Owners of family pools want the floor, the walls and the waterline scrubbed and vacuumed without doing it themselves. We need a corded robotic pool cleaner for a brand that sells online. It travels by parcel and reaches an owner who has had no training. It must therefore be compact, work from the first day, and let worn parts be changed rather than the whole robot sent back.

The robot lives in chlorinated or salt water and dries in full sun. It must climb the walls and work along the waterline. The owner may tow it to the side by its cable. One person then lifts it out by hand while it is still full of water, and empties the dirt from above without turning it over. Leaves must not choke the fine filter at once.

It plugs into our existing poolside supply with our existing floating cable. Both are given.

| Need | Target or limit |
|---|---|
| Yearly volume | 30,000 |
| Length × width × height | at most 520 × 450 × 350 mm |
| Mass without cable | at most 13 kg |
| Water filtered | 17 m³/h |
| Finest dirt held | 25 µm |
| Room for debris | at least 2.5 l |
| Travel speed | at least 10 m/min |
| Surfaces | floor, walls, waterline |
| Sealing | IP68, 4 m deep |
| Supply (given) | 29 V DC, 180 W |
| Cable (given) | 18 m, 12 mm thick, two cores of 1.5 mm² |
| Pull on the cable | 100 N |
| Lifting | full of water, by one person |
| Draining once lifted | within 20 s |
| Worn running and scrubbing parts | replaceable without cutting or gluing |

**Design reasoning**

## What the water and the lift demand

- **Flow:** 17 m³/h is 4.7 l/s.
- **Lift:** I allow 11.5 kg for the robot and about 14 l of trapped water. That is 25.5 kg, or 250 N.
- **Weight in water:** foam floats trim it to about 6 N, an estimate to confirm in a tank.
- **Volume:** 30,000 a year pays for moulds, so the plastic pieces are injection moulded.

## Where filter, pump and drives go

| Choice | Taken | Rejected, and why |
|---|---|---|
| Filter | basket behind the pump, under a lid | basket under the pump: motor, impeller and outlets stack 195 mm high. With 14 mm under the floor, 141 mm of the 350 remain, and the basket must come out from below |
| Running gear | a toothed track each side | two driven front wheels: nothing pushes at the rear when the front meets a wall |
| Front brushes | geared from the wheels | two more gear motors: 2 × 0.68 kg brings the robot to 12.9 kg, before their seals |
| Moving along the waterline | one pump with a diverter | a second 1.25 kg pump motor: 12.75 kg before its duct; the servo weighs 54 g |

All motors and the board share one sealed box between the tracks, at the front. The tracks reach 70 mm ahead of the front axle and the bumper under 67 mm, so the tracks meet a wall first and start the climb.

## One ring gear drives wheel and brush

Each 45 mm gear motor gives 1.0 N m at 130 rpm. Its 12-tooth pinion meshes with a 56-tooth ring inside the wheel, which turns at 130 × 12/56 = 27.9 rpm. The wheel moves the track 46 teeth of 9.01 mm a turn, so the robot travels at 11.5 m/min.

A 14-tooth gear in the same ring turns the front brush four times as fast as the wheel. Its fins move at 4 × 37/66 = 2.2 times travel speed.

I rate the wheel at 4 N m after losses. With 0.5 N m allowed at each brush, the front one takes 2 N m at the wheel and the rear one 1 N m. The last 1 N m leaves 1/0.066 = 15 N a track. Two tracks pull 30 N against 6 N of weight in water; the rest is for cable drag, if the tracks grip. On a wall, suction aside, the top jet presses them on with about 4.7 × 1.9 = 9 N. So 6 N already asks for a friction of 0.67, and a side jet weakens the grip.

At the 6 N m peak the tooth force is 6/0.056 = 107 N. On the 12.5 mm wide pinion that is 107/(12.5 × 2 × 0.25) = 17 MPa, against about 30 MPa that acetal stands in fatigue.

The track is moulded 1% short, so it needs no tensioner. The price is that nothing takes up later stretch.

## Moving 4.7 l/s with 80 W

An axial impeller sits straight on the pump motor's shaft at 2,800 rpm. It is 68 mm across on a 28 mm hub, and its tips clear the duct by about 1.1 mm. Through the 70 mm bore the water moves at 4.7 l/s ÷ 3,230 mm² = 1.46 m/s. A 30 mm lead at the blade's front edge advances 30 × 46.7 = 1.40 m/s, so it meets the water nearly edge-on. The lead grows to 54 mm to add pressure.

I estimate 0.26 N m at full flow. The motor is rated at 0.27 N m, so there is almost no reserve.

The servo turns the outlet tube 60° each way through 30 and 45 teeth. The louvres leave about 610 mm² open at a side jet. At an estimated 3 kPa the water leaves at 2.4 m/s: 1.5 l/s and 3.5 N of side thrust. The top outlet stays open, so a jet takes only part of the flow.

## Dirt in, dirt out

Water enters a 156 × 28 mm floor slot between soft wings that end 2 mm above the pool floor. A flap keeps dirt in when the pump stops. A cage with 100 µm screens catches leaves before the four 20 µm panels. The basket's flange rests on a seat, so suction tightens the joint, and springs lift it 6 mm when the lid opens.

The panels meet with gaps of about 0.3 mm, which alone would pass all dirt that gets through the cage's screens. So each panel has a soft lip round its outer face, which bears on the basket's wall all round the windows. A kerb and the cage's ribs let a panel's ends stand at most about 0.6 mm off the wall, and the lip stands 0.8 mm proud until the wall bends it down, as the model shows it. The price is a second moulding step.

## Keeping the motor box dry

Each of the four shafts passes two lip seals. A 3 mm O-ring lies in a groove 2.25 mm deep, a 25% squeeze. Twelve screws and a 14 mm rim keep the cover flat. The longest gap between screws is 84 mm, and there I expect the squeeze to fall to about 12% when warm. Water pressure outside presses the cover onto its seal.

## Materials and processes

| Pieces | Material | Process, and what it asks |
|---|---|---|
| Shells, lid, bumper, outlets | ASA, for sun | moulded; visible pieces gated on seams or hidden edges |
| Chassis, frames, handle, wheel houses, duct, basket | PP-GF30; frames and handle need a sun-stabilised grade, not yet named | moulded; slides for the chassis's four sides |
| Motor box, cover, seal carriers, impeller, wheels, pulleys | PBT-GF30, stiff and steady in water | moulded; carriers' bearing seats bored |
| Small gears, bushes, diverter | acetal | moulded, 0.6° draft on the teeth of pinion and brush gear |
| Deck, cage, filter frames | ABS | moulded, the frames onto their cloth |
| Tracks; fins, skirt, filter lips, inlet and rear drain flaps | TPU; TPE | moulded, the lips onto the filter frames |
| Side drain flaps | EPDM | cut from sheet |
| Window | PC | moulded, tinted |
| Floats | closed-cell foam | expanded in a shut mould |
| Servo shaft | stainless 316 | turned, broached, milled |

Bought: motors, servo, 608 bearings, seals, sockets, cable swivel and screws.

## Lifting it full

Each side frame takes 125 N. The handle's bosses press up under a tongue on the frame, so the load does not hang on their screws. From the inner screw to the gusset is 13 mm, so 125 × 13 = 1.6 N m. The web there is 3.3 mm thick after draft, and alone it sees about 16 MPa. The grip itself carries up to 250 × 0.268/4 = 16.8 N m at mid-span. It is two halves joined by two screws, so it needs a load test. A full robot must not drop on its owner's feet, so handle and frames must hold 4 × 250 = 1,000 N. The web alone would then see about 64 MPa, not far below the strength of PP-GF30, and may have to grow thicker. The grip would carry 67 N m, whose stress I have still to work out.

The handle is at the front, so the robot hangs tail down and drains through flaps at the rear and sides.

## Power and leads

The motors and board need 96 + 53 + 6 = 155 W. The cable's 0.42 Ω raises the draw to 5.84 A, or 169 W. With both drives at their 1.5 A limit it would reach about 6.6 A, above the supply's 6.2 A, so the board then cuts the pump from 96 to 80 W. That makes 80 + 72 + 6 = 158 W, which draws 5.96 A, or 173 W, and costs about 6% of the flow for as long as it lasts. With only one drive at its limit the pump isn't cut: 96 + 36 + 26.4 + 6 = 164.4 W draws 6.23 A, or 181 W. The board must cut by total current instead.

A toothed clamp on a post takes the cable's pull, and the cable bends on unloaded to its plug. Leads from the motor cover hang in loops, so they can be plugged in with the cover lying beside the box.

## Building and opening it

The motor unit is closed first, then lowered into the tub. The wheel houses centre on its seal carriers, and only then are its feet screwed down. Pinion and ring gear thus share one alignment. The tail goes on last; without it the lid's hinge pins can be driven out.

Brushes come off after side cover and track, then wheel, both small gears and wheel house in front, or pulley and bush at the rear. That is slow work, and the cover's front clip lies under the deck.

## Check against the brief

| Target | Verdict |
|---|---|
| Volume | met in choice of process; not costed |
| Size | met: 462 × 400 × about 315 mm |
| Mass | not shown: 11.5 kg is an allowance until the pieces are added up |
| 17 m³/h | to be tested, with and without a side jet; missed while both drives are at their limit, when the slowed pump moves about 17 × 0.94 = 16 m³/h; open until the pump draws less or the buyer, not yet asked, allows it |
| 25 µm | to be tested with fine dust: the cloth is 20 µm, and the panels' lips, 0.8 mm proud, reach the basket's wall across the 0.6 mm that a panel can stand off it |
| Debris | met: about 3.2 l inside the cage |
| Speed | met: 11.5 m/min at rated torque |
| Walls, waterline | to be tested; the centre of buoyancy is only about 11 mm above the centre of mass; if it slips or tips, the floats must change |
| IP68, 4 m | to be tested; each box is checked at 0.5 bar |
| Supply | missed: 169 W in normal running and 173 W with both drives at their limit, but 181 W with one, until the board cuts by total current |
| Cable | collar and clamp fit 12 mm; the buyer has still to say whether the cable can take our plug and swivel |
| 100 N on the cable | to be tested |
| Lifting | handle to be tested at 1,000 N, four times the load; one person's lift isn't shown: 25.5 kg is over the usual 25 kg guide for a man at waist height, so less water must stay trapped |
| Draining | to be tested: 14 l through the rear grille's 3,900 mm² at an assumed 0.8 m/s takes about 4.5 s, before the flap and filter slow it |
| Worn parts | to be tested: screws, clips and push fits only, but the front clip is hard to reach, and must move if it can't be freed with the basket out |
| Parcel | to be drop-tested; the packing isn't in the model yet |

Other trade-offs:

- The brushes scrub 240 mm of the 400 mm width.
- The rear brushes' fins run only 12% faster than the floor passes, so they scrub lightly.
- The basket springs are made of 316 stainless, like the screws, because 304 may pit in salt water.

The model that follows keeps the frames' webs at 3.3 mm until the handle's load test shows whether they must grow. I will not release it until the handle has held its test load and the filter has held fine dust.

design.py (build123d, millimetres) builds the pieces and their assembly, and ends with product, the parts list, where each made piece names the folder of its shop programs. Its other words: bodies: what moves as one, the first standing still; joins: how the copies of a body hold; joints: a tree, each at 0 in the pose drawn; after: joints that move first; holds_by: the pair that keeps a setting, or hand, or load; stops: copies that meet at the end of a range; couples: gears, screws, belts and cables; rolls: how it runs on the floor; cables: drawn only; order: each copy with the way it comes from, and how far; show: about six seconds of the product at work; comes_out: pulls right out; along: threaded on before the wire is fixed; in_place: wound, tied or threaded where it sits; limbs: a latch, tab or flap that bends as part of its piece; yearly: how many are made in a year; spec: the ratings, loads, sizes and flows of such a product; turn: leaves its place by turning; drives: what moves each axis. Part 1 of 4:

FILE: design.py
"""Corded, twin-tracked robotic pool cleaner. It faces -y, its left side is +x, and the front wheels' axis is at y = 0."""
import math
from functools import cache

from build123d import *


X, Y, Z = Vector(1, 0, 0), Vector(0, 1, 0), Vector(0, 0, 1)
SIDES = (1, -1)  # left, right
WALL = 3
DRAFT = 0.6
SEAM = 0.5
PRESS = 0.06  # interference of pressed plastic parts, on the diameter
SMALL, MEDIUM, LARGE = 2.9, 3.5, 4.2  # thread-forming screws

# Tracks and wheels
WIDTH = 400
TRACK_W = 37
TRACK_X = WIDTH / 2 - TRACK_W
WHEEL_R, PULLEY_R = 70, 37  # over the track's ribs
WHEELBASE = 355
TRACK_RIB, TRACK_BAND, TRACK_TOOTH = 2, 4, 2.5
TRACK_TEETH, WHEEL_TEETH, PULLEY_TEETH = 114, 46, 23
TOOTHED_W, TRACK_STRETCH = 30, 0.01
SLOPE = math.degrees(math.atan2(WHEEL_R - PULLEY_R, WHEELBASE))  # of the line through both axles
SPAN = math.hypot(WHEELBASE, WHEEL_R - PULLEY_R)
COVER_X, COVER_PEG, PEG_END, SOCKET_END = 193.6, 8, 166, 176
CLIPS, CLIP_W, CLIP_T, CLIP_BARB, CLIP_TIP = [(85, -1), (250, 1)], 10, 2.3, 0.8, 143  # along the line through both axles, and the way that the barb faces
COVER_PEGS = [(85, 24), (85, -24), (250, 15), (250, -15)]  # along and across the line through both axles
HOUSE_R, HOUSE_X = 64, 153.5
HOUSE_SCREW_R, HOUSE_SCREW_ANGLES, HOUSE_SEAT_X = 46, (44, -44, -80), 160  # the angles count from the line of the gears
SLEEVE_D, SLEEVE_X = 34, 120
STUB_D, HUB_BORE, HUB_END = 26, 32, 186

# Gears in the front wheel
MODULE, SHIFT, BACKLASH = 2, 0.2, 0.35
RING_TEETH, PINION_TEETH, BRUSH_TEETH = 56, 12, 14
GEAR_X, GEAR_W, WEB_X, HEX_END = 164, 12.5, 180, 172.5
HEX_SEAT = HEX_END + 2.5
PINION_OFF = MODULE * (RING_TEETH - PINION_TEETH) / 2
BRUSH_OFF = MODULE * (RING_TEETH - BRUSH_TEETH) / 2

# Brushes
BRUSH_R = PULLEY_R
GEAR_LINE = math.degrees(math.asin((WHEEL_R - BRUSH_R) / BRUSH_OFF))  # brush, wheel and pinion lie on one line
BRUSH_Y = -BRUSH_OFF * math.cos(math.radians(GEAR_LINE))
DRIVE_Y = PINION_OFF * math.cos(math.radians(GEAR_LINE))
DRIVE_Z = WHEEL_R + PINION_OFF * math.sin(math.radians(GEAR_LINE))
BRUSH_X, BRUSH_L = 7, 120
FIN_ROWS, FIN_TWIST, FIN_STARTS = 12, 12, (0, 0, 15, 30, 45)  # the degrees at which each ring's fins start, from the middle outward
RING_L = BRUSH_L / len(FIN_STARTS)
SKIN_D, TUBE_D, TUBE_BORE, KEY_PITCH = 43, 38, 33.2, 15
JOURNAL_D, HEX, REAR_BUSH_D, AXLE_D = 29, 17, 35, 6
BUSH_SCREW_R, EAR_X, EAR_W, EAR_T = 24, 155.5, 7, 2.2  # the rear bush's ear
SUPPORT_Z, SUPPORT_SCREW = 73, 19

# Chassis tub
FLOOR_Z, SHELF_Z, RIM_Z = 14, 83, 243.5
TUB_X, RECESS_X, TUB_FRONT, TUB_REAR, TUB_DRAFT = 151, 124, -28, 311, 0.6
TUB_PROFILE = [(24, FLOOR_Z), (400, FLOOR_Z), (400, 340), (-80, 340), (-80, SHELF_Z), (-10, SHELF_Z), (4, 74), (19, 50)]
TUB_RIM = [(-80, 210), (-30, 210), (-14, 219), (20, 222), (60, 231), (120, RIM_Z), (400, RIM_Z)]
INTAKE_Y, INTAKE_L, INTAKE_W, CHIMNEY_Z = 216, 156, 28, 44
PLINTH_W, PLINTH_Z, INTAKE_SEAL_T = 4.5, 29.2, 4
SPRING_X, SPRING_D, SPRING_WIRE, SPRING_GRIP = 95, 16, 1.1, 0.3  # its end coil opens by the grip on its boss
SKIRT_SCREWS = [(x, INTAKE_Y + y) for x in (-64, 0, 64) for y in (-30, 30)]
DRAIN_Z, DRAIN_H, DRAIN_W, DRAIN_PLUGS = 96, 36, 150, (-66, -22, 22, 66)
DRAIN_PLUG_Z, PLUG_D, FLAP_T, FLAP_EDGE = DRAIN_Z + DRAIN_H + 10, 5, 1.5, 7
HATCH_Y, HATCH_Z, HATCH_PITCH, HATCH_BOSS, HATCH_SLOTS = 172, 30, 88, 5.5, (-26, -13, 0, 13, 26)  # the side drains reach down to the floor, so that the tub runs empty

# Body. Rows: y, bottom edge x z, belly x, crease x z, shoulder x z, z at the lid's seam, z at the crown, lean.
BODY_ROWS = [(-14, 149, 140, 153, 160, 215, 146, 231, 243, 249, 0),
             (26, 158, 136, 164, 171, 224, 157, 240, 255, 262, 0),
             (60, 159, 128, 171, 179, 231, 164, 247, 265, 273, 0),
             (120, 160, 117, 176, 186, 239, 169, 255, 277, 287, 0.02),
             (190, 159, 104, 174, 186, 244, 170, 261, 285, 295, 0.07),
             (250, 158, 95, 169, 180, 245, 166, 261, 283, 293, 0.12),
             (296, 157, 90, 163, 171, 245, 158, 259, 277, 286, 0.14)]
TAIL_DEPTH = 46
LID_X, NOSE_SEAM, LID_FRONT, LID_REAR = 118, 26, 140, 304
FLANK_LINE = [(96, 108), (125, 135), (164, 154), (200, 173), (234, 197), (268, 222), (310, 236)]
VENT = [(-30, 158), (50, 176), (112, 196), (119, 233), (60, 225), (-30, 205)]
LOUVRES = (68, 77, 86, 95, 104)
VENT_PLANE = Plane((156.6, 8, 168), x_dir=(0.13, 1, 0), z_dir=(1, -0.13, -0.09))
PANEL_SCREWS, FLANK_SCREWS = [(190, 186), (182, 220), (240, 220)], [(150, 130), (205, 146), (250, 180)]
OUTLET_SCREWS = [(54, 192), (54, 213)]
HINGE_X = 45
TAIL_SCREWS, TAIL_BOSS = [(x, z) for x in (-80, 80) for z in (165, 222)], 10

# Nose. Rows: y z on the centre line, at the lid's seam and at the edge.
NOSE_EDGE = 144
NOSE_ROWS = [(-66, 112, -49, 112, -40, 112), (-63, 142, -46, 142, -37, 142), (-57, 176, -40, 176, -31, 174), (-49, 207, -32, 206, -23, 200),
             (-41, 228, -25, 225, -17, 214), (-27, 245, -13, 240, -8, 226), (-4, 256, 4, 249, 7, 235), (32, 264, 32, 257, 32, 243)]
NOSE_LINES, NOSE_SCREWS = (210, 216.5), [(-90, 145), (90, 145), (-62, 205), (62, 205)]
WINDOW, WINDOW_PIN_X, LIGHT = [(-35, 207), (-30, 198), (30, 198), (35, 207)], 42, (54, 5, -46.6, 202.5)  # the light strip: length, height, y, z
BUMPER, BUMPER_SCREWS = [(-82.5, 77), (82.5, 77), (66.5, 126), (-66.5, 126)], [(-45, 104), (45, 104)]
BUMPER_AXIS, BUMPER_PROFILE = 500, [(565, 130), (565.5, 104), (565, 88), (561, 80.5), (552, 79)]  # radius and z about an upright axis at that y; the tracks meet a wall first

# Side frame. Rows: outer corner x y z, inner corner x y z, then x and run of the wall beyond each corner, and x of the liner.
FRAME_ROWS = [(100, -49, 80, 107, -39, 80, 66, 7, 102, 4, 96),
              (120, -46, 88, 127, -31, 88, 66, 13, 121, 4, 102),
              (133, -41, 102, 140, -22, 102, 66, 20, 134, 5, 107),
              (141, -37, 124, 147, -14, 124, 66, 24, 141, 5, 112),
              (148, -29, 162, 155, -7, 162, 88, 22, 149, 5, 119),
              (154, -19, 200, 162, 1, 200, 110, 17, 156, 5, 126),
              (159, -9, 238, 168, 11, 238, 123, 13, 160, 7, 133),
              (163, 1, 272, 172, 21, 270, 131, 9, 162, 8, 139),
              (168, 10, 297, 175, 29, 285, 146, 5, 164, 6, 149),
              (174, 30, 308, 178, 40, 291, 160, 3, 166, 4, 155),
              (179, 66, 309, 181, 68, 291, 166, 2, 168, 3, 158),
              (183, 130, 311, 185, 130, 292, 168, 2, 170, 2, 160),
              (182, 195, 313, 184, 186, 292, 167, 2, 169, 2, 159),
              (178, 252, 307, 182, 217, 289, 164, 2, 167, 2, 156),
              (173, 286, 290, 180, 231, 276, 159, 3, 165, 3, 151),
              (167, 299, 263, 179, 239, 257, 154, 3, 163, 3, 146),
              (163, 302, 236, 177, 243, 236, 151, 3, 162, 3, 143)]
FRAME_EDGE = [(85.5, 70), (68.2, 122.5), (110, 124), (126, 190), (132, 229), (140, 277)]  # inner edge of the post, x z
LINER_Z, LINER_LEG = 229, 4.5
FRAME_SCREWS, FRAME_FOOT = [(-9, 178), (-4, 210)], (266, 269, 152)
LINER_SCREWS = [(4, 256), (95, 300), (185, 302), (250, 288)]

# Handle: its section at the ends (y z; front, top, top, rear, bottom, bottom), and how far its middle bows
HANDLE = [(-4, 285), (8, 308), (36, 311), (44, 297), (27, 277), (1, 277)]
HANDLE_X, HANDLE_BOW = 158, (-14, 5)
HANDLE_VENT = 9, 3, 0, 13  # length, width, x, y
TONGUE_Y, TONGUE_Z, HANDLE_SCREWS, HANDLE_PEGS = 18, 291.5, (134, 148), (-40, 40)
GUSSET_X, GUSSET_FRONT, GUSSET_REAR, GUSSET_Z = 147, 8.5, 12.5, 225  # under the tongue
CAP_SCREW_X, CAP_SCREW_Y, CAP_SCREW_Z = 108, 27, 304

# Motor unit
BOX_X, BOX_FRONT, BOX_REAR, BOX_FLOOR, BOX_TOP, BOX_WALL = 92, -5, 130, 29, 143, 3.8
FLANGE, COVER_T, COVER_RIM, CORD, SQUEEZE = 14, 4, 14, 3, 0.25
GROOVE = CORD * (1 - SQUEEZE)
COVER_TOP = BOX_TOP + COVER_T
BOX_SCREWS = [*[(x, y) for x in (-50, 0, 50) for y in (BOX_FRONT - 9, BOX_REAR + 9)],
              *[(s * x, y) for s in SIDES for x, y in ((BOX_X + 3, BOX_FRONT - 4), (BOX_X + 9, 75), (BOX_X + 3, BOX_REAR + 4))]]
BOX_FEET = [(x, y) for x in (-72, 72) for y in (50, 112)]
BOARD_L, BOARD_W, BOARD_T, BOARD_Y, BOARD_Z = 160, 82, 1.6, 81, 41
BOARD_HOLES = [(x, y) for x in (-74, 74) for y in (-35, 35)]
PORT_X, PORT_D, PORT_STEP, PORT_SCREW_R, CARRIER_T = 104, 50, 4.4, 34, 4
GEARMOTOR_D, GEARMOTOR_L, GEARMOTOR_PCD, SHAFT_END = 45, 96, 37, 146
SHAFT_D, SQUARE, SQUARE_D = 8, 5.5, 7.4  # every shaft ends in a square, so much across its flats and its corners
SHAFT_SCREW, SHAFT_TAPPED, TAP_DRILL, TAP_DRILL_DEPTH = 3, 9, 2.5, 10.5
PINION_SQUARE, IMPELLER_SQUARE, SPINDLE_SQUARE, SQUARE_LAND = 15, 14, 8, 7.5  # lengths
SEAL_D, SEAL_W = 22, 7
TOWER_D, TOWER_H = SEAL_D + 7, 2 * SEAL_W + 0.5  # round a pair of seals
PUMP_Y, PUMP_D, PUMP_L, PUMP_PCD = 90, 63, 88, 46
SUPPLY_AT, LIGHT_AT, PLUG_H, ELBOW_H, ELBOW_L = (0, 16), (52, 14), 36, 26, 32
SOCKETS = dict(supply=(SUPPLY_AT, 16, 22), light=(LIGHT_AT, 12, 17))  # place, thread of the neck, and its nut across flats
HEADERS = dict(supply=(-68, -24), pump=(-25, -23), left=(46, -20), right=(-46, -20), servo=(66, 22), light=(25, -23))  # on the board, clear of the motors over it

# Pump and jets
BORE, DUCT_Z, IMPELLER_Z, TUBE_Z = 70, 160, 163, 186.3
DECK_T, DECK_STEP, DECK_LEAN, DECK_LIP, DECK_GAP, DECK_SEAL_T, WALL_FLOAT_X = 2.5, 145, 3, 10, 2, 3, (111.5, 145)
DECK_FEET = [(s * x, y) for s in SIDES for x, y in ((92, 8), (92, 120), (44, 48), (44, 132))]
DUCT_ARMS, DUCT_LEG_R, DUCT_POST_R = (45, 135, 225, 315), 44, 54
DIVERTER_TEETH, SERVO_TEETH, DIVERTER_SWING = 45, 30, 60
SERVO_X, SERVO_EARS_Z = MODULE * (DIVERTER_TEETH + SERVO_TEETH) / 2, 122
SPLINE_D, SPLINE_ROOT, SPLINE_TEETH, SPLINE_GRIP = 5.9, 5.35, 25, 0.02
SPINDLE_HEAD, SPLINE_DRILL, SPLINE_DEPTH, CHIP_ROOM = 11, 5.3, 3.5, 1.5
SPINDLE_FOOT, SPINDLE_SHOULDER, SPINDLE_TOP = SERVO_EARS_Z + 11.9, BOX_TOP - 0.4, TUBE_Z + 2.2
JET_Z, JET_W, JET_H = 210, 36, 24
MANIFOLD_Z, MANIFOLD_TOP, SHROUD_SCREW_X = 195, 250, 58
GRILLE_W, GRILLE_L, GRILLE_D, GRILLE_SLOT, GRILLE_BAR = 146, 80, BORE - 6.4, 7.5, 2
CABLE_D, COLLAR_AT, COLLAR_Z, COLLAR_D, COLLAR_BORE = 12, (-99, 45), 267, 32, 11.6
ANCHOR_Z, GRIP_D, GRIP_L, CLAMP_W, CLAMP_SCREW_Y, ANCHOR_WALL = 244, 11.2, 22, 30.4, 11.8, 2.6
ANCHOR_SCREWS = [(-85, 30.5), (-101, 65)]  # a driver passes the nose's edge, the cable and the clamp
ELBOW_TURN = math.degrees(math.atan2(COLLAR_AT[1] - SUPPLY_AT[1], COLLAR_AT[0] - SUPPLY_AT[0]))  # the supply's plug points at the anchor
SWIVEL = Plane((28, 106, 575), z_dir=(0.4, 0.18, 0.9))

# Filter basket and lid
BASKET_L, BASKET_W, BASKET_Z, BASKET_TOP, BASKET_WALL, BASKET_DRAFT = 198, 102, 34, 264, 2.5, 1
HOOP, RIM_W, BASKET_FOOT, ROWS, ROW_H, FIRST_RAIL = 4.5, 7.3, 2, 5, 40, 9.5  # hoops and flange stand out so far; the rails count from the floor
SEAT_Z, DECK_POSTS, SEAT_LUGS = 254, [(-70, 137.5), (70, 137.5)], [(-57, 315.5), (57, 315.5)]
SEAT_RIB_X, SEAT_RIB_Y, SEAT_RIB_H = 115, 289, 18
SEAT_VENTS, LID_VENTS, VENT_D = [(-90, 296), (90, 296)], [(x, 205) for x in (-12, 0, 12)], 3.5
PANEL_T, PANEL_H, MESH_T, CAGE_WALL, CAGE_EAR_Z, INLET_Z = 3, 215, 0.3, 2.2, 284.5, 62
LIP_W, LIP_STEP, LIP_PROUD, LIP_LEAN, LIP_REST = 4.5, 1.2, 0.8, 50, 0.09  # width and depth of the rebate round a filter panel; the soft lip in it, as moulded, and how proud it stands when the wall bends it
BAIL_Z, BAIL_T, BAIL_REACH, BAIL_TAB, BAIL_PIN = 260, 4.4, 69, 13, 8
SPRING_L = BASKET_Z - FLOOR_Z - WALL
INLET_PLUGS, INLET_PLUG_Y, FLAP_LIFT = (-55, 0, 55), 12.5, 60
HINGE_Y, HINGE_Z, HINGE_PIN, HINGE_ARM_X, LID_OPEN = 316, 273.5, 4, 4.3, 100
KEEPER_Z, CATCH_W, CATCH_BEND = 282, 28, 7


# ---------------------------------------------------------------- shapes that many pieces use

def tan(degrees):
    return math.tan(math.radians(degrees))


def polar(r, degrees):
    return r * math.cos(math.radians(degrees)), r * math.sin(math.radians(degrees))


def level(z):
    """A plane at a height: sketches in x, y."""
    return Plane.XY.offset(z)


def side(x):
    """A plane across the width: sketches in y, z, its normal +x."""
    return Plane.YZ.offset(x)


def front(y):
    """A plane across the length: sketches in x, z, its normal -y."""
    return Plane.XZ.offset(-y)


def rect(w, h, u=0, v=0):
    return [(u - w / 2, v - h / 2), (u + w / 2, v - h / 2), (u + w / 2, v + h / 2), (u - w / 2, v + h / 2)]


def inset(points, by, closed=True):
    """The corners of an anticlockwise outline, moved inward; by is one distance, or one for each corner."""
    p, out = [Vector(*q) for q in points], []
    for i, q in enumerate(p):
        ways = [(b - a).normalized() for a, b, there in ((p[i - 1], q, closed or i > 0), (q, p[(i + 1) % len(p)], closed or i < len(p) - 1)) if there]
        a, b = Z.cross(ways[0]), Z.cross(ways[-1])
        q = q + (a + b) * ((by[i] if isinstance(by, list) else by) / (1 + a.dot(b)))
        out.append((q.X, q.Y))
    return out


def outline(points, r=0):
    """A closed wire through corners, rounded by r: one radius, or one for each corner."""
    p, ends, edges = [Vector(*q) for q in points], [], []
    for i, q in enumerate(p):
        radius = r[i] if isinstance(r, list) else r
        a, b = (p[i - 1] - q).normalized(), (p[(i + 1) % len(p)] - q).normalized()
        half = math.acos(max(-1, min(1, a.dot(b)))) / 2
        ends.append([q + a * (radius / math.tan(half)), q + (a + b).normalized() * (radius / math.sin(half) - radius), q + b * (radius / math.tan(half))] if radius else [q])
    for this, after in zip(ends, ends[1:] + ends[:1]):
        edges += [Edge.make_three_point_arc(*this)] if len(this) > 1 else []
        edges.append(Edge.make_line(this[-1], after[0]))
    return Wire(edges)


def slab(plane, points, length, draft=0, r=0):
    """An anticlockwise outline drawn out from a plane, along its normal or against it; it narrows by the draft."""
    if not draft:
        return Solid.extrude(Face(plane * outline(points, r)), plane.z_dir * length)
    by = abs(length) * tan(draft)
    far = [v and max(v - by, 0.3) for v in r] if isinstance(r, list) else r and max(r - by, 0.3)
    return Solid.make_loft([plane * outline(points, r), plane.offset(length) * outline(inset(points, by), far)], ruled=True)


def tapered(plan, bottom, top):
    """A solid with flat, leaning walls; plan gives its corners at a height."""
    low, high = ([Vector(x, y, z) for x, y in plan(z)] for z in (bottom, top))
    faces = [low[::-1], high, *([low[i - 1], low[i], high[i], high[i - 1]] for i in range(len(low)))]
    return Solid(Shell([Face(Wire.make_polygon(corners)) for corners in faces]))


def peg(at, way, d, length, draft=0):
    """A round pin or hole from a point along a direction; it narrows by the draft."""
    plane = Plane(at, z_dir=way)
    return Solid.make_cone(d / 2, d / 2 - length * tan(draft), length, plane) if draft else Solid.make_cylinder(d / 2, length, plane)


def block(x0, x1, y0, y1, z0, z1):
    return Solid.make_box(x1 - x0, y1 - y0, z1 - z0, Plane((x0, y0, z0)))


def turned(profile, at=(0, 0, 0)):
    """A solid of revolution about an upright axis, from corners (radius, z)."""
    return Solid.revolve(Face(Plane.XZ * outline(profile)), 360, Axis.Z).moved(Location(at))


def pilot(at, way, screw, depth):
    return peg(at, way, round(0.82 * screw, 1), depth, DRAFT)


def clearance(at, way, screw, depth):
    return peg(at, way, screw + 0.4, depth)


def boss(at, way, screw, length):
    """A cored screw boss from its tip toward the wall that it stands on."""
    return peg(at, way, 2 * screw + 0.6, length, -DRAFT) - pilot(at, way, screw, length)


def last_hit(solid, at, way):
    """How far a line from a point runs until it leaves a solid for good."""
    return max((p - Vector(at)).dot(way) for p, _ in solid.find_intersection_points(Axis(at, way)))


def to_skin(room, at, way, screw):
    """A screw boss from its tip to the middle of a curved wall; room is the solid that reaches so far."""
    return largest(boss(at, way, screw, last_hit(room, at, way) + 9) & room)


def ring(z, outer, bore, length, draft=DRAFT, at=(0, 0)):
    """An upright tube that rises from a height, or hangs from it; it thins by the draft on both faces."""
    way = Z if length > 0 else -Z
    return peg((*at, z), way, outer, abs(length), draft) - peg((*at, z), way, bore, abs(length), -draft)


def spun(shape, angles):
    return [shape.rotate(Axis.Z, a) for a in angles]


def hexagon(across):
    return [polar(across / math.sqrt(3), a) for a in range(0, 360, 60)]


def mouth(at, way, d, wide=0.6, deep=0.6):
    """The lead-in chamfer of a bore that runs from a point along a direction."""
    return Solid.make_cone(d / 2 + wide, d / 2 - wide / 2, 1.5 * deep, Plane(at, z_dir=way))


def drilled(z, way, d, depth, point):
    """A blind hole along the axis, with the drill's point."""
    floor = z + way.Z * depth
    return turned([(0, z), (d / 2, z), (d / 2, floor), (0, floor + way.Z * d / 2 / tan(point / 2))])


def square_socket(z, length):
    """The bore of a hub on a shaft's square end, from its mouth upward. The land that drives is parallel, and the rest opens toward the mouth."""
    play, land = 0.04, min(length, SQUARE_LAND)
    start = z + length - land
    bore = lambda run, draft: peg((0, 0, start), Z * run, SQUARE_D + play, abs(run), draft) & slab(level(start), rect(SQUARE + play, SQUARE + play), run, draft)
    return bore(land, 0) + [*([bore(land - length, -DRAFT)] if length > land else []), mouth((0, 0, z), Z, SQUARE + 0.8, 0.9, 0.9)]


def shaft(z, top, square):
    """A shaft with a square, tapped end. The square's corners pass under a seal's lip, and a cone leads the lip onto the running face."""
    r, corner, neck = SHAFT_D / 2, SQUARE_D / 2, top - square
    blank = turned([(0, z), (r, z), (r, neck - 1.5), (corner, neck), (corner, top - 0.6), (corner - 0.6, top), (0, top)])
    flats = spun(slab(level(neck), rect(2, SHAFT_D, SQUARE / 2 + 1, 0), square), range(0, 360, 90))
    return blank - [*flats, peg((0, 0, top), -Z, SHAFT_SCREW, SHAFT_TAPPED), drilled(top, -Z, TAP_DRILL, TAP_DRILL_DEPTH, 118)]


def spline_teeth(less=0):
    """The section of a standard servo's output: 25 teeth on 5.9 mm."""
    return [polar(((SPLINE_ROOT if k % 2 else SPLINE_D) - less) / 2, 180 * k / SPLINE_TEETH) for k in range(2 * SPLINE_TEETH)]


def seal_bore(at):
    """A moulded seat for two lip seals, from its floor outward, with a lead-in of 20 degrees."""
    return peg(at, Z, SEAL_D - 0.32, TOWER_H, -DRAFT) + mouth(Vector(at) + Z * TOWER_H, -Z, SEAL_D, tan(20), 1)


def gear(z, teeth, width, draft=0, internal=False, shift=SHIFT):
    """An involute spur gear with a tooth on +x, or the room inside a ring gear. It narrows by the draft from z."""
    pitch, pressure = MODULE * teeth / 2, math.radians(20)
    base, involute = pitch * math.cos(pressure), lambda a: math.tan(a) - a
    root, tip = (pitch + MODULE * (shift + k) for k in ((-0.75, 1.2) if internal else (-1.2, 1)))
    thick = MODULE * (math.pi / 2 + 2 * shift * math.tan(pressure)) + (BACKLASH if internal else -BACKLASH) / 2

    def section(height, less):
        radii = [root - less + (tip - root) * k / 4 for k in range(5)]
        half = [math.degrees(thick / (2 * pitch) + involute(pressure) - involute(math.acos(min(base / r, 1))) - less / base) for r in radii]
        flanks = [[Vector(*polar(r, 360 * k / teeth + s * h), height) for r, h in list(zip(radii, half))[::-s]] for k in range(teeth) for s in (-1, 1)]
        return Wire([e for a, b in zip(flanks, flanks[1:] + flanks[:1]) for e in (Edge.make_spline(a), Edge.make_line(a[-1], b[0]))])

    return Solid.make_loft([section(z, 0), section(z + width, width * tan(draft))], ruled=True) if draft else Solid.extrude(Face(section(z, 0)), Z * width)


def largest(shape):
    return max(shape.solids(), key=lambda s: s.volume)


def mirrored(part):
    with BuildPart() as other:
        add(mirror(part, Plane.YZ, mode=Mode.PRIVATE))
    return other.part


def even(rows, count, step):
    """Rows at even steps on smooth curves through the given ones; step(a, b) is the distance between two rows."""
    steps = [step(a, b) for a, b in zip(rows, rows[1:])]
    rates = [[(v - u) / h for u, v in zip(a, b)] for a, b, h in zip(rows, rows[1:], steps)]
    slopes = [rates[0], *([(p * k + q * h) / (h + k) if p * q > 0 else 0 for p, q in zip(a, b)] for a, b, h, k in zip(rates, rates[1:], steps, steps[1:])), rates[-1]]
    out = []
    for i in range(count):
        s, k = i * sum(steps) / (count - 1), 0
        while k < len(steps) - 1 and s > steps[k]:
            s, k = s - steps[k], k + 1
        t, h = s / steps[k], steps[k]
        out.append([(1 + 2 * t) * (1 - t) ** 2 * a + t * (1 - t) ** 2 * h * p + t * t * (3 - 2 * t) * b + t * t * (t - 1) * h * q
                    for a, b, p, q in zip(rows[k], rows[k + 1], slopes[k], slopes[k + 1])])
    return out


def crown(x, middle, at_seam, edge_x, at_edge):
    """A height or depth across the body: nearly flat in the middle, falling away beyond the lid's seam."""
    u, v = LID_X / edge_x, x / edge_x
    steep = ((at_seam - middle) - (at_edge - middle) * u ** 2) / (u ** 6 - u ** 2)
    return middle + (at_edge - middle - steep) * v ** 2 + steep * v ** 6


def spline(points):
    return Edge.make_spline(points, parameters=list(range(len(points))))


def blended(corners, place, cut=0.3):
    """One smooth edge along corners (u, v), which it rounds off; place puts a corner in space."""
    p = [place(*c) for c in corners]
    poles = [p[0], *(q for a, b, c in zip(p, p[1:], p[2:]) for q in (b + (a - b) * cut, b, b + (c - b) * cut)), p[-1]]
    return Edge.make_bspline(poles, [0] * 3 + list(range(len(poles) - 2)) + [len(poles) - 3] * 3, 3)


def channel(corners, place, wall, cut=0.3, rims=()):
    """The section of a hollow moulding: corners run anticlockwise from rim to rim. With no wall, the room that it covers. rims: the ways that its end faces lie."""
    outer = blended(corners, place, cut)
    if not wall:
        return Wire([outer, Edge.make_line(outer @ 1, outer @ 0)])
    inside = inset(corners, wall, closed=False)
    for i, j, way in zip((0, -1), (1, -2), rims):
        inside[i] = tuple(Axis(corners[i], way).intersect(Axis(inside[i], Vector(*inside[j]) - Vector(*inside[i]))))[:2]
    inner = blended(inside[::-1], place, cut)
    return Wire([outer, Edge.make_line(outer @ 1, inner @ 0), inner, Edge.make_line(inner @ 1, outer @ 0)])


# ---------------------------------------------------------------- the skin

def body_section(row, depth, closing=0):
    """A section of the body, depth below its skin; closing runs from 0 to 1 over the tail."""
    y, xb, zb, belly, xc, zc, xs, zs, at_seam, top, lean = row
    ledge = xs - 9, zs + 1.2
    arch = [(x, crown(x, top, at_seam, *ledge)) for x in (ledge[0] * k / 6 for k in range(6, -7, -1))]
    flank = [(xb, zb), (belly, (zb + zc) / 2), (xc, zc), (xs, zs)]
    points = inset([*flank, *arch, *[(-x, z) for x, z in flank[::-1]]], depth, closed=False)
    for i in (0, -1):
        points[i] = points[i][0], points[i][1] - 2 * depth  # a room is open below
    fall = 1 - math.sqrt(1 - closing ** 2)
    y += (TAIL_DEPTH - depth) * closing
    p = [Vector(x * (1 - 0.42 * fall), 0, zb + (z - zb) * (1 - 0.19 * fall)) for x, z in points]
    p = [Vector(q.X, y + lean * (q.Z - BODY_ROWS[-1][5]), q.Z) for q in p]
    lines = [Edge.make_line(p[i], p[i + 1]) for i in (2, 3, -5, -4, -1)]
    return Wire([spline(p[:3]), *lines[:2], spline(p[4:-4]), *lines[2:4], spline(p[-3:]), lines[4]])


@cache
def body(depth=0):
    """The body behind the nose, as a solid that lies depth below the skin."""
    rows = even(BODY_ROWS, 18, lambda a, b: b[0] - a[0])
    return Solid.make_loft([*(body_section(r, depth) for r in rows), *(body_section(rows[-1], depth, u) for u in (0.36, 0.64, 0.83, 0.94, 0.99))])


def skin(region):
    """The body's shell inside a region."""
    return largest((body() & region) - body(WALL))


def tub_x(z):
    """Half the tub's width at a height."""
    return TUB_X + (z - FLOOR_Z) * tan(TUB_DRAFT)


def tub_front(z):
    return TUB_FRONT - (z - FLOOR_Z) * tan(TUB_DRAFT)


def recess_x(z):
    """The tub is narrower at the front, where the frames' posts stand."""
    return tub_x(z) - TUB_X + RECESS_X


def tub_rear(z):
    return TUB_REAR + (z - FLOOR_Z) * tan(TUB_DRAFT)


def tail_y(z):
    """Where the tail meets the sides."""
    return LID_REAR + SEAM + BODY_ROWS[-1][10] * (z - 272)


@cache
def nose_body(depth=0):
    """The nose, as a solid that lies depth below the skin and runs back from it."""
    rows = even(NOSE_ROWS, 17, lambda a, b: math.dist(a[:2], b[:2]))
    xs = [NOSE_EDGE * k / 8 for k in range(-8, 9)]
    grid = [[Vector(x, crown(x, r[0], r[2], NOSE_EDGE, r[4]), crown(x, r[1], r[3], NOSE_EDGE, r[5])) for x in xs] for r in rows]
    near = lambda i, j: grid[min(max(i, 0), len(rows) - 1)][min(max(j, 0), len(xs) - 1)]
    sunk = [[q + (near(i + 1, j) - near(i - 1, j)).cross(near(i, j + 1) - near(i, j - 1)).normalized() * depth for j, q in enumerate(row)] for i, row in enumerate(grid)]
    return Solid.extrude(Shell.make_loft([Wire([spline(row)]) for row in sunk]).face(), Y * 150)


def edge_x(z):
    """The inner edge of the frame's post, beside the liner."""
    (x0, z0), (x1, z1) = FRAME_EDGE[-2:]
    return x0 + (x1 - x0) * (z - z0) / (z1 - z0)


@cache
def frame_rows():
    return even(FRAME_ROWS, 46, lambda a, b: math.dist(a[:3], b[:3]) ** 0.6)


def frame_corners(row):
    """A section of the side frame: its corners as (x, distance across the frame), and what puts them in space."""
    b, c, (xa, before, xd, after) = Vector(0, *row[1:3]), Vector(0, *row[4:6]), row[6:10]
    across, sag = (c - b).length, (row[0] - xa) ** 2 / 2600
    corners = [(xa, -before), ((xa + row[0]) / 2, -before / 2 - sag), (row[0], 0), (row[3], across), (xd, across + after)]
    return corners, lambda x, t: b + (c - b) * (t / across) + X * x


@cache
def frame_loft(wall, depth=0):
    """The side frame as a channel of that wall or, with none, as a solid that lies depth below its skin."""
    sections = []
    for row in frame_rows():
        corners, place = frame_corners(row)
        chin = 1 + max(0, 100 - row[2]) / 25  # the foot curls under, so a level section is thicker there
        sections.append(channel(inset(corners, depth * chin, closed=False), place, wall and [wall, wall, wall * chin, wall * chin, wall]))
    return Solid.make_loft(sections)


@cache
def liner_loft(wall, depth=0):
    """The liner that closes the frame's channel where it stands free."""
    sections = []
    for row in frame_rows():
        if row[2] > LINER_Z - 24:
            ((xa, ta), _, (xb, tb), (xc, tc), (xd, td)), place = frame_corners(row)
            x = max(xa, row[10] + LINER_LEG + SEAM) - 0.9
            t = ta + (tb - ta) * (x - xa) / (xb - xa)
            corners = [(xd - 1.4, td - 0.7), (row[10], td - 1.5), (row[10], t + 0.3), (x, t)]
            sections.append(channel(inset(corners, depth, closed=False), place, wall, 0.22, [(td - tc, xc - xd)]))
    return Solid.make_loft(sections)


@cache
def post_shadow():
    """All that lies in front of the post's rear edge, seen from the side."""
    edge = [place(*corners[-1]) for corners, place in map(frame_corners, frame_rows())]
    edge = [(p.Y + SEAM + 0.3, p.Z) for p in edge if p.Y < 32 and 110 < p.Z < 272]
    curve = Edge.make_spline([Vector(100, y, z) for y, z in edge])
    corners = [curve @ 1, Vector(100, -40, edge[-1][1]), Vector(100, -40, edge[0][1]), curve @ 0]
    return Solid.extrude(Face(Wire([curve, *(Edge.make_line(a, b) for a, b in zip(corners, corners[1:]))])), X * 100)


def handle_notch():
    """The corner of the frame that the handle's end fills."""
    z = HANDLE[4][1] - SEAM
    corner = slab(side(175), [(-30, z + 0.2), (HANDLE[4][0], z + 0.2), (HANDLE[3][0] + 1, 293), (HANDLE[3][0] + 1, 330), (-30, 330)], -75, -DRAFT)
    return corner & handle_span(SEAM)


def handle_span(gap=0):
    x, z = HANDLE_X + gap, HANDLE[4][1]
    return slab(front(60), [(-x + 3, z - 10), (x - 3, z - 10), (x + 15, z + 50), (-x - 15, z + 50)], 110)


@cache
def rear_seat():
    """The body where the frame's rear post stands on it."""
    return body(-SEAM) & block(100, 200, 200, 330, 200, 300)


@cache
def liner_seat(y, z):
    return round(200 - last_hit(liner_loft(0), (200, y, z), -X) + 5, 1)


@cache
def make_left_frame():
    (x0, z0), (x1, z1) = FRAME_EDGE[-2:]
    edge = [(40, 70), *FRAME_EDGE[:-1], (x0 + LINER_LEG + SEAM, z0), (x1 + LINER_LEG + SEAM, z1), (40, z1)]
    foot_y, foot_z, foot_x = FRAME_FOOT
    y, z, a, b = TONGUE_Y, TONGUE_Z, GUSSET_FRONT, GUSSET_REAR
    section = [(a, GUSSET_Z), (b, GUSSET_Z), (b, z), (y + 10, z), (y + 10, z + 11), (y + 6, z + 11), (y + 6, z + 4.4), (b - 1, z + 4.4), (a, z + 1.5)]
    under = slab(front(y), [(120, GUSSET_Z), (GUSSET_X + 18, GUSSET_Z), (GUSSET_X, z - 9), (120, z - 8)], 20, r=[0, 0, 8, 0])
    tongue = slab(side(180), section, -52, DRAFT) - under  # its front web runs down into the post as a gusset
    with BuildPart() as frame:
        add(frame_loft(WALL))
        add(slab(front(15), edge, 100, r=[0, 0, 0, 22, 0, 0, 0, 0, 0]), mode=Mode.SUBTRACT)
        add([handle_notch(), rear_seat(), slab(front(0), [(60, 70), (130, 70), (130, 81), (60, 80.1)], 70)], mode=Mode.SUBTRACT)
        # bosses for the tub, the liner and the side panel, and the tongue that carries the handle
        tips = [*[((recess_x(z), y, z), LARGE) for y, z in FRAME_SCREWS], *[((liner_seat(y, z), y, z), SMALL) for y, z in LINER_SCREWS], ((foot_x, foot_y, foot_z), MEDIUM)]
        add([largest(tongue & frame_room()), *(to_skin(frame_room(), at, X, screw) for at, screw in tips)])
        add([clearance((x, TONGUE_Y, TONGUE_Z - 1), Z, MEDIUM, 6) for x in HANDLE_SCREWS], mode=Mode.SUBTRACT)
    return frame.part


@cache
def frame_room():
    """All that lies inboard of the middle of the frame's wall."""
    wall = max(frame_loft(0, WALL / 2).faces(), key=lambda f: f.area)
    return Solid.extrude(wall, X * -70)


def liner(region, screws):
    """A length of the liner; the handle's end parts the post's from the rail's."""
    foot_y, foot_z, foot_x = FRAME_FOOT
    with BuildPart() as part:
        add(liner_loft(WALL - 0.5) & region)
        add([handle_notch(), rear_seat()], mode=Mode.SUBTRACT)
        add(peg((foot_x + 20, foot_y, foot_z), -X, 15, 50), mode=Mode.SUBTRACT)
        # sunk seats for its screws
        add([largest(peg((liner_seat(y, z), y, z), -X, 9.6, 9, -DRAFT) & liner_loft(0, 1.2)) for y, z in screws])
        add([peg((liner_seat(y, z) - 2, y, z), -X, 6.2, 9, -DRAFT) + clearance((liner_seat(y, z) + 1, y, z), -X, SMALL, 4) for y, z in screws], mode=Mode.SUBTRACT)
    return part.part


@cache
def make_left_post_liner():
    top = HANDLE[4][1] - SEAM
    return liner(slab(side(170), [(-40, LINER_Z + 0.2), (40, LINER_Z + 0.2), (40, top), (-40, top)], -60, DRAFT), LINER_SCREWS[:1])


@cache
def make_left_rail_liner():
    return liner(block(100, 200, HANDLE[3][0] + 1.3, 330, 200, 330), LINER_SCREWS[1:])


def handle_bow(x):
    return Vector(0, *HANDLE_BOW) * (1 - (x / HANDLE_X) ** 2)


@cache
def handle_loft(upper, wall, depth=0):
    """One half of the handle, before its ends are cut."""
    corners = inset(HANDLE[3::-1] if upper else [HANDLE[0], *HANDLE[:2:-1]], depth, closed=False)
    return Solid.make_loft([channel(corners, lambda y, z: Vector(x, y, z + 0.3 * upper) + handle_bow(x), wall, 0.42, [Vector(*HANDLE[3]) - Vector(*HANDLE[0])] * 2) for x in range(-175, 176, 50)])


def handle_room(upper):
    return Solid.extrude(max(handle_loft(upper, 0, WALL / 2).faces(), key=lambda f: f.area), Z * (-40 if upper else 40))


def handle_pegs():
    return [Vector(x, 20, 296) + handle_bow(x) for x in HANDLE_PEGS]


@cache
def handle_half(upper):
    """A half of the handle, without the holes across it."""
    room, xs, y, z = handle_room(upper), [s * CAP_SCREW_X for s in SIDES], CAP_SCREW_Y, CAP_SCREW_Z
    with BuildPart() as half:
        add(handle_loft(upper, WALL))
        add(handle_span(), mode=Mode.INTERSECT)
        if upper:  # the air leaves by this slot
            add(slab(level(305), rect(*HANDLE_VENT), 15, -DRAFT, r=1.2), mode=Mode.SUBTRACT)
        if upper:  # locating pegs, and pads for its screws
            add([largest(peg(at - Z * 9, Z, 4.3 - 18 * tan(DRAFT), 35, -DRAFT) & room) for at in handle_pegs()])
            add([largest(slab(level(z - 4.3), rect(9.6, 7.6, x, y + 1.4), 20, -DRAFT) & room) for x in xs])
        else:  # bosses under the frames' tongues, sockets for the cap's pegs, and lugs for its screws
            add([to_skin(room, (s * x, TONGUE_Y, TONGUE_Z + 0.3), -Z, MEDIUM) for x in HANDLE_SCREWS for s in SIDES])
            inner = HANDLE_SCREWS[0]
            ramp = slab(front(30), [(inner - 30, TONGUE_Z - 11.5), (inner, TONGUE_Z - 11.5), (inner, TONGUE_Z)], 30)
            rib = largest(slab(level(TONGUE_Z), rect(19, 2.2, inner - 12.5, TONGUE_Y), -12, -DRAFT) & ramp & room)
            add([rib, rib.mirror(Plane.YZ)])  # they lead the inner bosses' load into the floor
            add([largest((peg(at, -Z, 8.4, 25, -DRAFT) - peg(at, -Z, 4.5, 25, DRAFT)) & room) for at in handle_pegs()])
            add([largest(slab(level(z + 3.2), rect(6.4, 7.6, x, y - 6.35), -35, -DRAFT) & room) for x in xs])
            add([peg((x, y - 6.35, z - 3.2), -Z, 3.2, 35, -DRAFT) for x in xs], mode=Mode.SUBTRACT)
            slot = GUSSET_REAR - GUSSET_FRONT + 0.8  # for the frames' gussets
            add([slab(level(275), rect(30, slot, s * (GUSSET_X + 13), (GUSSET_FRONT + GUSSET_REAR) / 2), 10, -3, r=2) for s in SIDES], mode=Mode.SUBTRACT)
    return half.part


def cap_screw_holes(upper):
    """The cap is screwed on from behind."""
    places = [Vector(s * CAP_SCREW_X, CAP_SCREW_Y, CAP_SCREW_Z) for s in SIDES]
    if upper:
        return [peg(at, Y, 6, 70, -DRAFT) + clearance(at, -Y, SMALL, 3) for at in places]
    return [pilot(at + Y * 2, -Y, SMALL, 13) + peg(at + Y * 2, Y, 3, 70) for at in places]


@cache
def make_handle():
    with BuildPart() as handle:
        add(handle_half(False))
        add(cap_screw_holes(False), mode=Mode.SUBTRACT)
    return handle.part


@cache
def make_handle_cap():
    with BuildPart() as cap:
        add(handle_half(True))
        add(cap_screw_holes(True), mode=Mode.SUBTRACT)
    return cap.part


@cache
def make_handle_float():
    corners = inset([HANDLE[0], *HANDLE[:0:-1]], [WALL + 0.8, WALL + 0.4, WALL + 0.4, WALL + 0.8, WALL, WALL])
    section = lambda x: (side(x) * outline(corners, [0, 8, 12, 0, 7, 12])).moved(Location(handle_bow(x)))
    with BuildPart() as float_:
        add(Solid.make_loft([section(x) for x in (-110, 0, 110)]))
        add(slab(level(270), rect(2 * CAP_SCREW_X - 11, 120), 50, 1), mode=Mode.INTERSECT)
        add([peg((at.X, at.Y, 275), Z, 9.2, 50, -DRAFT) for at in handle_pegs()], mode=Mode.SUBTRACT)
    return float_.part


def nose_layer(outer, inner, region):
    """What lies between two depths below the nose's skin, inside a region."""
    return largest((region & nose_body(outer)) - nose_body(inner))


@cache
def make_nose():
    right = [(BUMPER[2][0] + SEAM, BUMPER[2][1] + SEAM), (FRAME_EDGE[1][0] + 0.1, FRAME_EDGE[1][1] + SEAM), *[(x - SEAM, z + SEAM) for x, z in FRAME_EDGE[2:]]]
    radii = [0, 0, 21.5, 0, 0, 0]
    scoop = slab(front(12), [(-98, 221), (98, 221), (108, 275), (-108, 275)], 80, r=12)  # room for the fingers under the handle
    lines = [block(-150, 150, -70, 0, z - 0.6, z + 0.6) - nose_body(0.5) for z in NOSE_LINES]
    with BuildPart() as nose:
        add(nose_layer(0, WALL, slab(front(NOSE_SEAM), [*right, *[(-x, z) for x, z in right[::-1]]], 110, r=radii + radii[::-1])))
        add([(scoop & block(-150, 150, -70, 2, 200, 280)) - nose_body(0.8), *lines, slab(front(0), WINDOW, 80, r=1.5)], mode=Mode.SUBTRACT)
        # bosses for the tub, and two pins for the window
        add([to_skin(nose_body(WALL / 2), (x, tub_front(z), z), -Y, MEDIUM) for x, z in NOSE_SCREWS])
        add([largest(peg((s * WINDOW_PIN_X, -40, LIGHT[3]), -Y, 3, 10) & nose_body(WALL / 2)) for s in SIDES])
    return nose.part


@cache
def make_window():
    length, height, y, z = LIGHT
    with BuildPart() as window:
        add(nose_layer(-0.2, 4, slab(front(-40), inset(WINDOW, 0.1), 20, DRAFT, r=1.5)))
        add(nose_layer(WALL + 0.1, WALL + 2.1, slab(front(-30), rect(96, 15, 0, z), 30, r=3)))  # flange
        add(largest(slab(front(-41), rect(length + 4, height + 3.2, 0, z), 12, -DRAFT) & nose_body(2.5)))
        add(slab(front(y), rect(length + 0.2, height + 0.2, 0, z), -8, -DRAFT), mode=Mode.SUBTRACT)
        add([peg((s * WINDOW_PIN_X, -38, z), -Y, 3.3, 12) for s in SIDES], mode=Mode.SUBTRACT)
    return window.part


@cache
def make_nose_float():
    with BuildPart() as float_:
        add(slab(front(tub_front(192) - 0.2), rect(204, 58, 0, 158.6), 45, 1.5, r=6))
        add(nose_body(WALL + 0.3), mode=Mode.INTERSECT)
        add([peg((x, -25, z), -Y, 7.4, 45, -DRAFT) for x, z in NOSE_SCREWS[:2]], mode=Mode.SUBTRACT)
    return float_.part


def bumper_body(depth):
    """The bumper as a solid that lies depth below its face."""
    face = blended(inset(BUMPER_PROFILE[::-1], depth, closed=False), lambda r, z: Vector(0, BUMPER_AXIS - r, z), 0.4)
    return Solid.extrude(Face.revolve(face.rotate(Axis((0, BUMPER_AXIS, 0), Z), -15), 30, Axis((0, BUMPER_AXIS, 0), Z)), Y * 60)


@cache
def make_bumper():
    (x0, z0), (x1, z1) = BUMPER[1:3]
    top_r = BUMPER_PROFILE[0][0]
    flutes = [slab(front(-55), [(1.12 * x - 5.5, 92), (1.12 * x + 5.5, 92), (x + 5, 117), (x - 5, 117)], 20, -1, r=3) for x in (19 * (k - 2.5) for k in range(6))]
    field = slab(front(-55), [(-76.5, 88), (76.5, 88), (64.6, 124.5), (-64.6, 124.5)], 20, 1, r=3) - flutes
    edge = lambda z: (x0 + (x1 - x0) * (z - z0) / (z1 - z0), -59.4 + 0.02 * (z1 - z))
    bevel = tapered(lambda z: [(edge(z)[0] + x, edge(z)[1] + y) for x, y in ((-8, -6), (2, -6), (2, 1.5))], z0, z1 + 1)
    with BuildPart() as bumper:
        add([slab(front(-30), BUMPER, 50, r=4) & bumper_body(0), largest(field & bumper_body(-1.2))])
        add([bumper_body(WALL), peg((0, BUMPER_AXIS, 70), Z, 2 * BUMPER_PROFILE[-1][0] + 2, 20)], mode=Mode.SUBTRACT)
        add([turned([(top_r + 4, z1 - 7), (top_r + 4, z1 + 1), (top_r - 2, z1 + 1)], (0, BUMPER_AXIS, 0)), bevel, bevel.mirror(Plane.YZ)], mode=Mode.SUBTRACT)  # its top and ends are bevelled
        add([to_skin(bumper_body(WALL / 2), (x, tub_front(z), z), -Y, LARGE) for x, z in BUMPER_SCREWS])
    return bumper.part


def side_region(gap, z):
    """All that lies above (z high) or below (z low) the seam between side panel and flank, in front of the tail."""
    curve = Edge.make_spline([Vector(100, y, z) for y, z in inset(FLANK_LINE, gap, closed=False)])
    a, b = curve @ 0, curve @ 1
    corners = [b, Vector(100, b.Y, z), *([Vector(100, -12, z), Vector(100, -12, a.Z)] if z > b.Z else [Vector(100, a.Y, z)]), a]
    region = Solid.extrude(Face(Wire([curve, *(Edge.make_line(p, q) for p, q in zip(corners, corners[1:]))])), X * 100)
    return region & slab(side(LID_X + SEAM / 2), [(-20, 60), (tail_y(60) - SEAM, 60), (tail_y(320) - SEAM, 320), (-20, 320)], 90)


def vent(by, draft=2):
    """The side outlet's recess, by inside its edge."""
    return slab(side(190), inset(VENT, by), -42, draft, r=[0, 150, 12 - by, max(3 - by, 1.8), 0, 0])


def behind_outlet(depth):
    """All that lies deeper than that under the outlet's face."""
    return slab(VENT_PLANE.offset(-depth), rect(400, 300), -60)


@cache
def make_left_panel():
    foot_y, foot_z, foot_x = FRAME_FOOT
    with BuildPart() as panel:
        add(skin(side_region(SEAM / 2, 315)))
        add(largest((vent(-2.2) & body(WALL / 2)) - behind_outlet(1.8)))
        add([vent(0), post_shadow(), block(100, 200, -40, NOSE_SEAM + SEAM, 238, 300), block(100, tub_x(160) + 0.1, -40, 14, 120, 158)], mode=Mode.SUBTRACT)
        # bosses for the tub, and the seat for the frame's rear post
        add([to_skin(body(WALL / 2), (tub_x(z), y, z), X, MEDIUM) for y, z in PANEL_SCREWS])
        add(largest(peg((foot_x, foot_y, foot_z), -X, 12.6, 32, -DRAFT) - body(WALL / 2)))
        add([peg((foot_x - 2.5, foot_y, foot_z), -X, 7.6, 45, -DRAFT), clearance((foot_x, foot_y, foot_z), -X, MEDIUM, 3)], mode=Mode.SUBTRACT)
    return panel.part


@cache
def make_left_outlet():
    face, jet = vent(1.7, 0), rect(LOUVRES[-1] - LOUVRES[0], JET_H, (LOUVRES[0] + LOUVRES[-1]) / 2, JET_Z)
    outer, inner = behind_outlet(0), behind_outlet(2)
    with BuildPart() as outlet:
        add((face & outer) - inner)
        add((slab(side(tub_x(JET_Z + JET_H) + 0.1), inset(jet, -2), 30, -DRAFT, r=2.6) & behind_outlet(1)) & vent(1.9, 0))  # nozzle
        add([(slab(side(160), rect(2.6, 70, y, JET_Z), 25, DRAFT) & vent(3.2, 0) & behind_outlet(-3)) - behind_outlet(1) for y in LOUVRES])
        add(slab(side(150), jet, 40, DRAFT) & outer, mode=Mode.SUBTRACT)
        add([to_skin(behind_outlet(1), (tub_x(z), y, z), X, SMALL) for y, z in OUTLET_SCREWS])
        add([post_shadow(), block(100, tub_x(215) + 0.1, -40, 40, 150, 230)], mode=Mode.SUBTRACT)
    return outlet.part


@cache
def make_left_float():
    """It fills the room between the tub and the side panel, and sits on the panel's and the flank's bosses."""
    wall = Plane((tub_x(0) + 0.2, 0, 0), x_dir=Y, z_dir=(1, 0, -tan(TUB_DRAFT)))
    with BuildPart() as float_:
        add(slab(wall, rect(154, 84, 202, 194), 40, 2, r=6) & body(WALL + 0.4))
        add([peg((TUB_X, y, z), X, 8, 45, -DRAFT) for y, z in PANEL_SCREWS + FLANK_SCREWS[2:]], mode=Mode.SUBTRACT)
    return float_.part


@cache
def make_right_float():
    return mirrored(make_left_float())


@cache
def make_left_flank():
    with BuildPart() as flank:
        add(skin(side_region(-SEAM / 2, 70)))
        add([to_skin(body(WALL / 2), (tub_x(z), y, z), X, MEDIUM) for y, z in FLANK_SCREWS])
    return flank.part


@cache
def make_right_frame():
    return mirrored(make_left_frame())


@cache
def make_right_post_liner():
    return mirrored(make_left_post_liner())


@cache
def make_right_rail_liner():
    return mirrored(make_left_rail_liner())


@cache
def make_right_panel():
    return mirrored(make_left_panel())


@cache
def make_right_outlet():
    return mirrored(make_left_outlet())


@cache
def make_right_flank():
    return mirrored(make_left_flank())


def hinge_bore(x, length, d):
    return peg((x - length / 2, HINGE_Y, HINGE_Z), X, d, length)


def hinge_arms():
    """Where the lid's hinge arms stand, two beside each ear of the basket's seat."""
    return [s * HINGE_X + k * HINGE_ARM_X for s in SIDES for k in SIDES]


def tail_seats():
    """Where the tail's screw wells stand on the tub's bosses."""
    return [Vector(x, tub_rear(z) + TAIL_BOSS, z) for x, z in TAIL_SCREWS]

@cache
def make_tail():
    """It is screwed on last, from outside; without it the lid's pins can be driven in or out."""
    low = BODY_ROWS[-1][2] + 0.5
    with BuildPart() as tail:
        add(skin(slab(side(-200), [(tail_y(low), low), (380, low + 2), (380, 320), (tail_y(320), 320)], 400)))
        add([largest(peg(at, Y, 12.6, 40, -DRAFT) & body(WALL / 2)) for at in tail_seats()])
        add([peg(at + Y * 2.5, Y, 7.6, 40, -DRAFT) + clearance(at, Y, MEDIUM, 3) for at in tail_seats()], mode=Mode.SUBTRACT)
        # ribs stiffen its edge where the open lid's arms bear on it
        add([largest(slab(front(tail_y(286) + 0.5), rect(1.8, 24, s * (HINGE_X - 11), 280), -45, -DRAFT) & body(WALL / 2)) for s in SIDES])
    return tail.part


@cache
def make_shroud():
    wells = [(s * SHROUD_SCREW_X, PUMP_Y, MANIFOLD_TOP) for s in SIDES]
    ledge_x = 40
    ledge = round(250 + last_hit(body(WALL), (ledge_x + 1.2, LID_FRONT, 250), Z) - 0.2, 1)
    with BuildPart() as shroud:
        add(skin(block(SEAM / 2 - LID_X, LID_X - SEAM / 2, NOSE_SEAM + SEAM, LID_FRONT - SEAM, 230, 320)))
        # screw wells under the grille, and the keeper of the lid's catch
        add([largest(peg(at, Z, 17.4, 40, -DRAFT) & body(WALL / 2)) for at in wells])
        add(largest(slab(level(KEEPER_Z), rect(CATCH_W + 8, 2.6, 0, LID_FRONT - 2), 25, -DRAFT) & body(WALL / 2)))
        add([peg(Vector(at) + Z * 2.5, Z, 12.5, 40, -DRAFT) + clearance(at, Z, MEDIUM, 3) for at in wells], mode=Mode.SUBTRACT)
        # two ledges carry the lid when the basket is out
        add([largest((slab(level(ledge - 6), rect(2, 14, s * ledge_x, LID_FRONT - 3), 20, -DRAFT) & body(WALL / 2)) - block(-LID_X, LID_X, LID_FRONT - SEAM, LID_REAR, ledge, 320)) for s in SIDES])
        add([peg((0, PUMP_Y, 250), Z, BORE + 2.5, 50), peg((*COLLAR_AT, 240), Z, 23, 50)], mode=Mode.SUBTRACT)
        add(slab(level(240), rect(CABLE_D + 0.6, 20, COLLAR_AT[0], COLLAR_AT[1] - 15), 50), mode=Mode.SUBTRACT)  # the finished cable is laid in by this notch
    return shroud.part


@cache
def make_grille():
    """The top outlet: a slotted plate whose collar stands in the manifold. The shroud's screws hold it by its wells."""
    opening = peg((0, PUMP_Y, 240), Z, GRILLE_D, 60)  # the slots run out to the collar's bore
    slots = [largest(slab(level(240), rect(BORE, GRILLE_SLOT, 0, PUMP_Y + k * (GRILLE_SLOT + GRILLE_BAR)), 60) & opening) for k in range(-3, 4)]
    slots = [slot.fillet(1, slot.faces().filter_by(Axis.Y).edges().filter_by(Axis.Z)) for slot in slots]
    wells = [Vector(s * SHROUD_SCREW_X, PUMP_Y, MANIFOLD_TOP + 2.5) for s in SIDES]
    with BuildPart() as grille:
        add(largest((slab(level(240), rect(GRILLE_W, GRILLE_L, 0, PUMP_Y), 60, r=14) & body(-2.8)) - body(-0.3)))
        # collar and wells
        add(largest(ring(MANIFOLD_TOP + 50, BORE - 0.3 + 100 * tan(DRAFT), BORE - 6.2, -58, at=(0, PUMP_Y)) & body(-1.5)))
        add([largest(peg(at, Z, 12, 40, -DRAFT) & body(-1.5)) for at in wells])
        add(slots + [peg(at + Z * 2.5, Z, 7.6, 40, -DRAFT) + clearance(at, Z, MEDIUM, 3) for at in wells], mode=Mode.SUBTRACT)
    return grille.part


@cache
def make_collar():
    """The rubber grommet where the cable enters the body. It is slit, to go round the finished cable, and two barbs snap under the shroud."""
    r, bore, z = COLLAR_D / 2, COLLAR_BORE / 2, COLLAR_Z
    near, neck = block(-125, -75, 20, 70, 240, 280), peg((*COLLAR_AT, 240), Z, 22.9, 40)
    barbs = turned([(bore + 1, z - 13), (11, z - 13), (12.5, z - 11.5), (12.5, z), (bore + 1, z)], (*COLLAR_AT, 0))
    with BuildPart() as collar:
        add(turned([(bore + 0.3, z - 13), (r + 0.3, z - 13), (r, z + 2), (r - 2, z + 4.5), (9, z + 6), (8, z + 10), (bore, z + 10)], (*COLLAR_AT, 0)))
        add((body() & near) - neck, mode=Mode.SUBTRACT)
        add(barbs & slab(level(240), rect(40, 10, *COLLAR_AT), 40) & body(WALL + 0.1))
        add(slab(level(240), rect(1.2, 20, COLLAR_AT[0], COLLAR_AT[1] + 10), 50), mode=Mode.SUBTRACT)
    return collar.part


@cache
def make_lid():
    f, rim, neck = LID_FRONT, rect(BASKET_L + 8, BASKET_W + 8, 0, INTAKE_Y), HINGE_Y - 15.8
    # An arm reaches round the tail's edge to the hinge; its spoke bears on that edge when the lid is open.
    about = lambda r, a: (HINGE_Y + polar(r, a)[0], HINGE_Z + polar(r, a)[1])
    arm = [(262, 295), (262, 285), (288, 277), *(about(24.5, a) for a in (194, 211, 228, 245)), about(23, 264), about(19.5, 273),
           (HINGE_Y + 4.6, HINGE_Z + 4), (HINGE_Y - 3.2, HINGE_Z + 4), *(about(15.8, a) for a in (244, 229, 212, 195, 180)), (neck, 295)]
    rounds = [0] * 9 + [3.4, 3.6] + [0] * 6
    # The catch is a U-spring: its front leg carries the finger tab, and a hook whose face is square to the line from the U's foot, so that no pull on the lid opens it.
    catch = [(0.45, 293.5), (0.2, KEEPER_Z + 0.2), (-2.3, KEEPER_Z - 0.6), (-2.2, KEEPER_Z - 1.6), (1, 274), (4.2, 258.5), (5.5, 256.5), (10.5, 256.5), (12, 258.5), (12.6, 290), (10, 290), (10, 283),
             (9.6, 260.3), (8.8, 259.2), (7.2, 259.2), (6.5, 260.3), (3.4, 275), (2.9, 293.5)]
    with BuildPart() as lid:
        add(skin(block(SEAM / 2 - LID_X, LID_X - SEAM / 2, LID_FRONT, LID_REAR - 1, 230, 320)))
        add(largest((slab(level(BASKET_TOP), rim, 40, -DRAFT, r=5) - slab(level(BASKET_TOP), inset(rim, 1.8), 40, DRAFT, r=3.2)) & body(WALL / 2)))  # it closes the basket
        add([block(-CATCH_W / 2 - 1, CATCH_W / 2 + 1, f - 1, f + 10, 280, 300), *(block(s * HINGE_X - 7.2, s * HINGE_X + 7.2, neck, 310, 275, 300) for s in SIDES)], mode=Mode.SUBTRACT)
        add([(slab(side(x - 3), arm, 6, r=rounds) & slab(level(250), rect(3.6, 90, x, 295), 45, -DRAFT) & body(WALL / 2)) - slab(level(250), rect(200, 40, 0, INTAKE_Y + BASKET_W / 2 - 16.6), 40, DRAFT)
             for x in hinge_arms()])
        add(slab(side(-20), [(f + y, z) for y, z in catch], 40) & slab(level(256), rect(CATCH_W, 40, 0, f), 40, -DRAFT))
        add([hinge_bore(s * HINGE_X, 14, HINGE_PIN + 0.3) for s in SIDES], mode=Mode.SUBTRACT)
        add([peg((*at, 285), Z, VENT_D, 15, -DRAFT) for at in LID_VENTS], mode=Mode.SUBTRACT)  # at its crown, so that it traps no air
    return lid.part


# ---------------------------------------------------------------- chassis

def tub_plan(z, depth=0):
    """The tub's outline at a height, depth inside its outer face."""
    x, narrow, rear = tub_x(z), recess_x(z), tub_rear(z)
    corner = 49 - 33 * (z - FLOOR_Z) / (RIM_Z - FLOOR_Z)
    right = [(narrow - 17, tub_front(z)), (narrow, -14), (narrow, 2), (x, 8 - (z - FLOOR_Z) * 2 * tan(TUB_DRAFT)), (x, rear - corner), (x - corner, rear)]
    right[2] = narrow, right[3][1] - 3
    right[1] = narrow, tub_front(z) + 14
    return inset([*right, *[(-x, y) for x, y in right[::-1]]], depth)
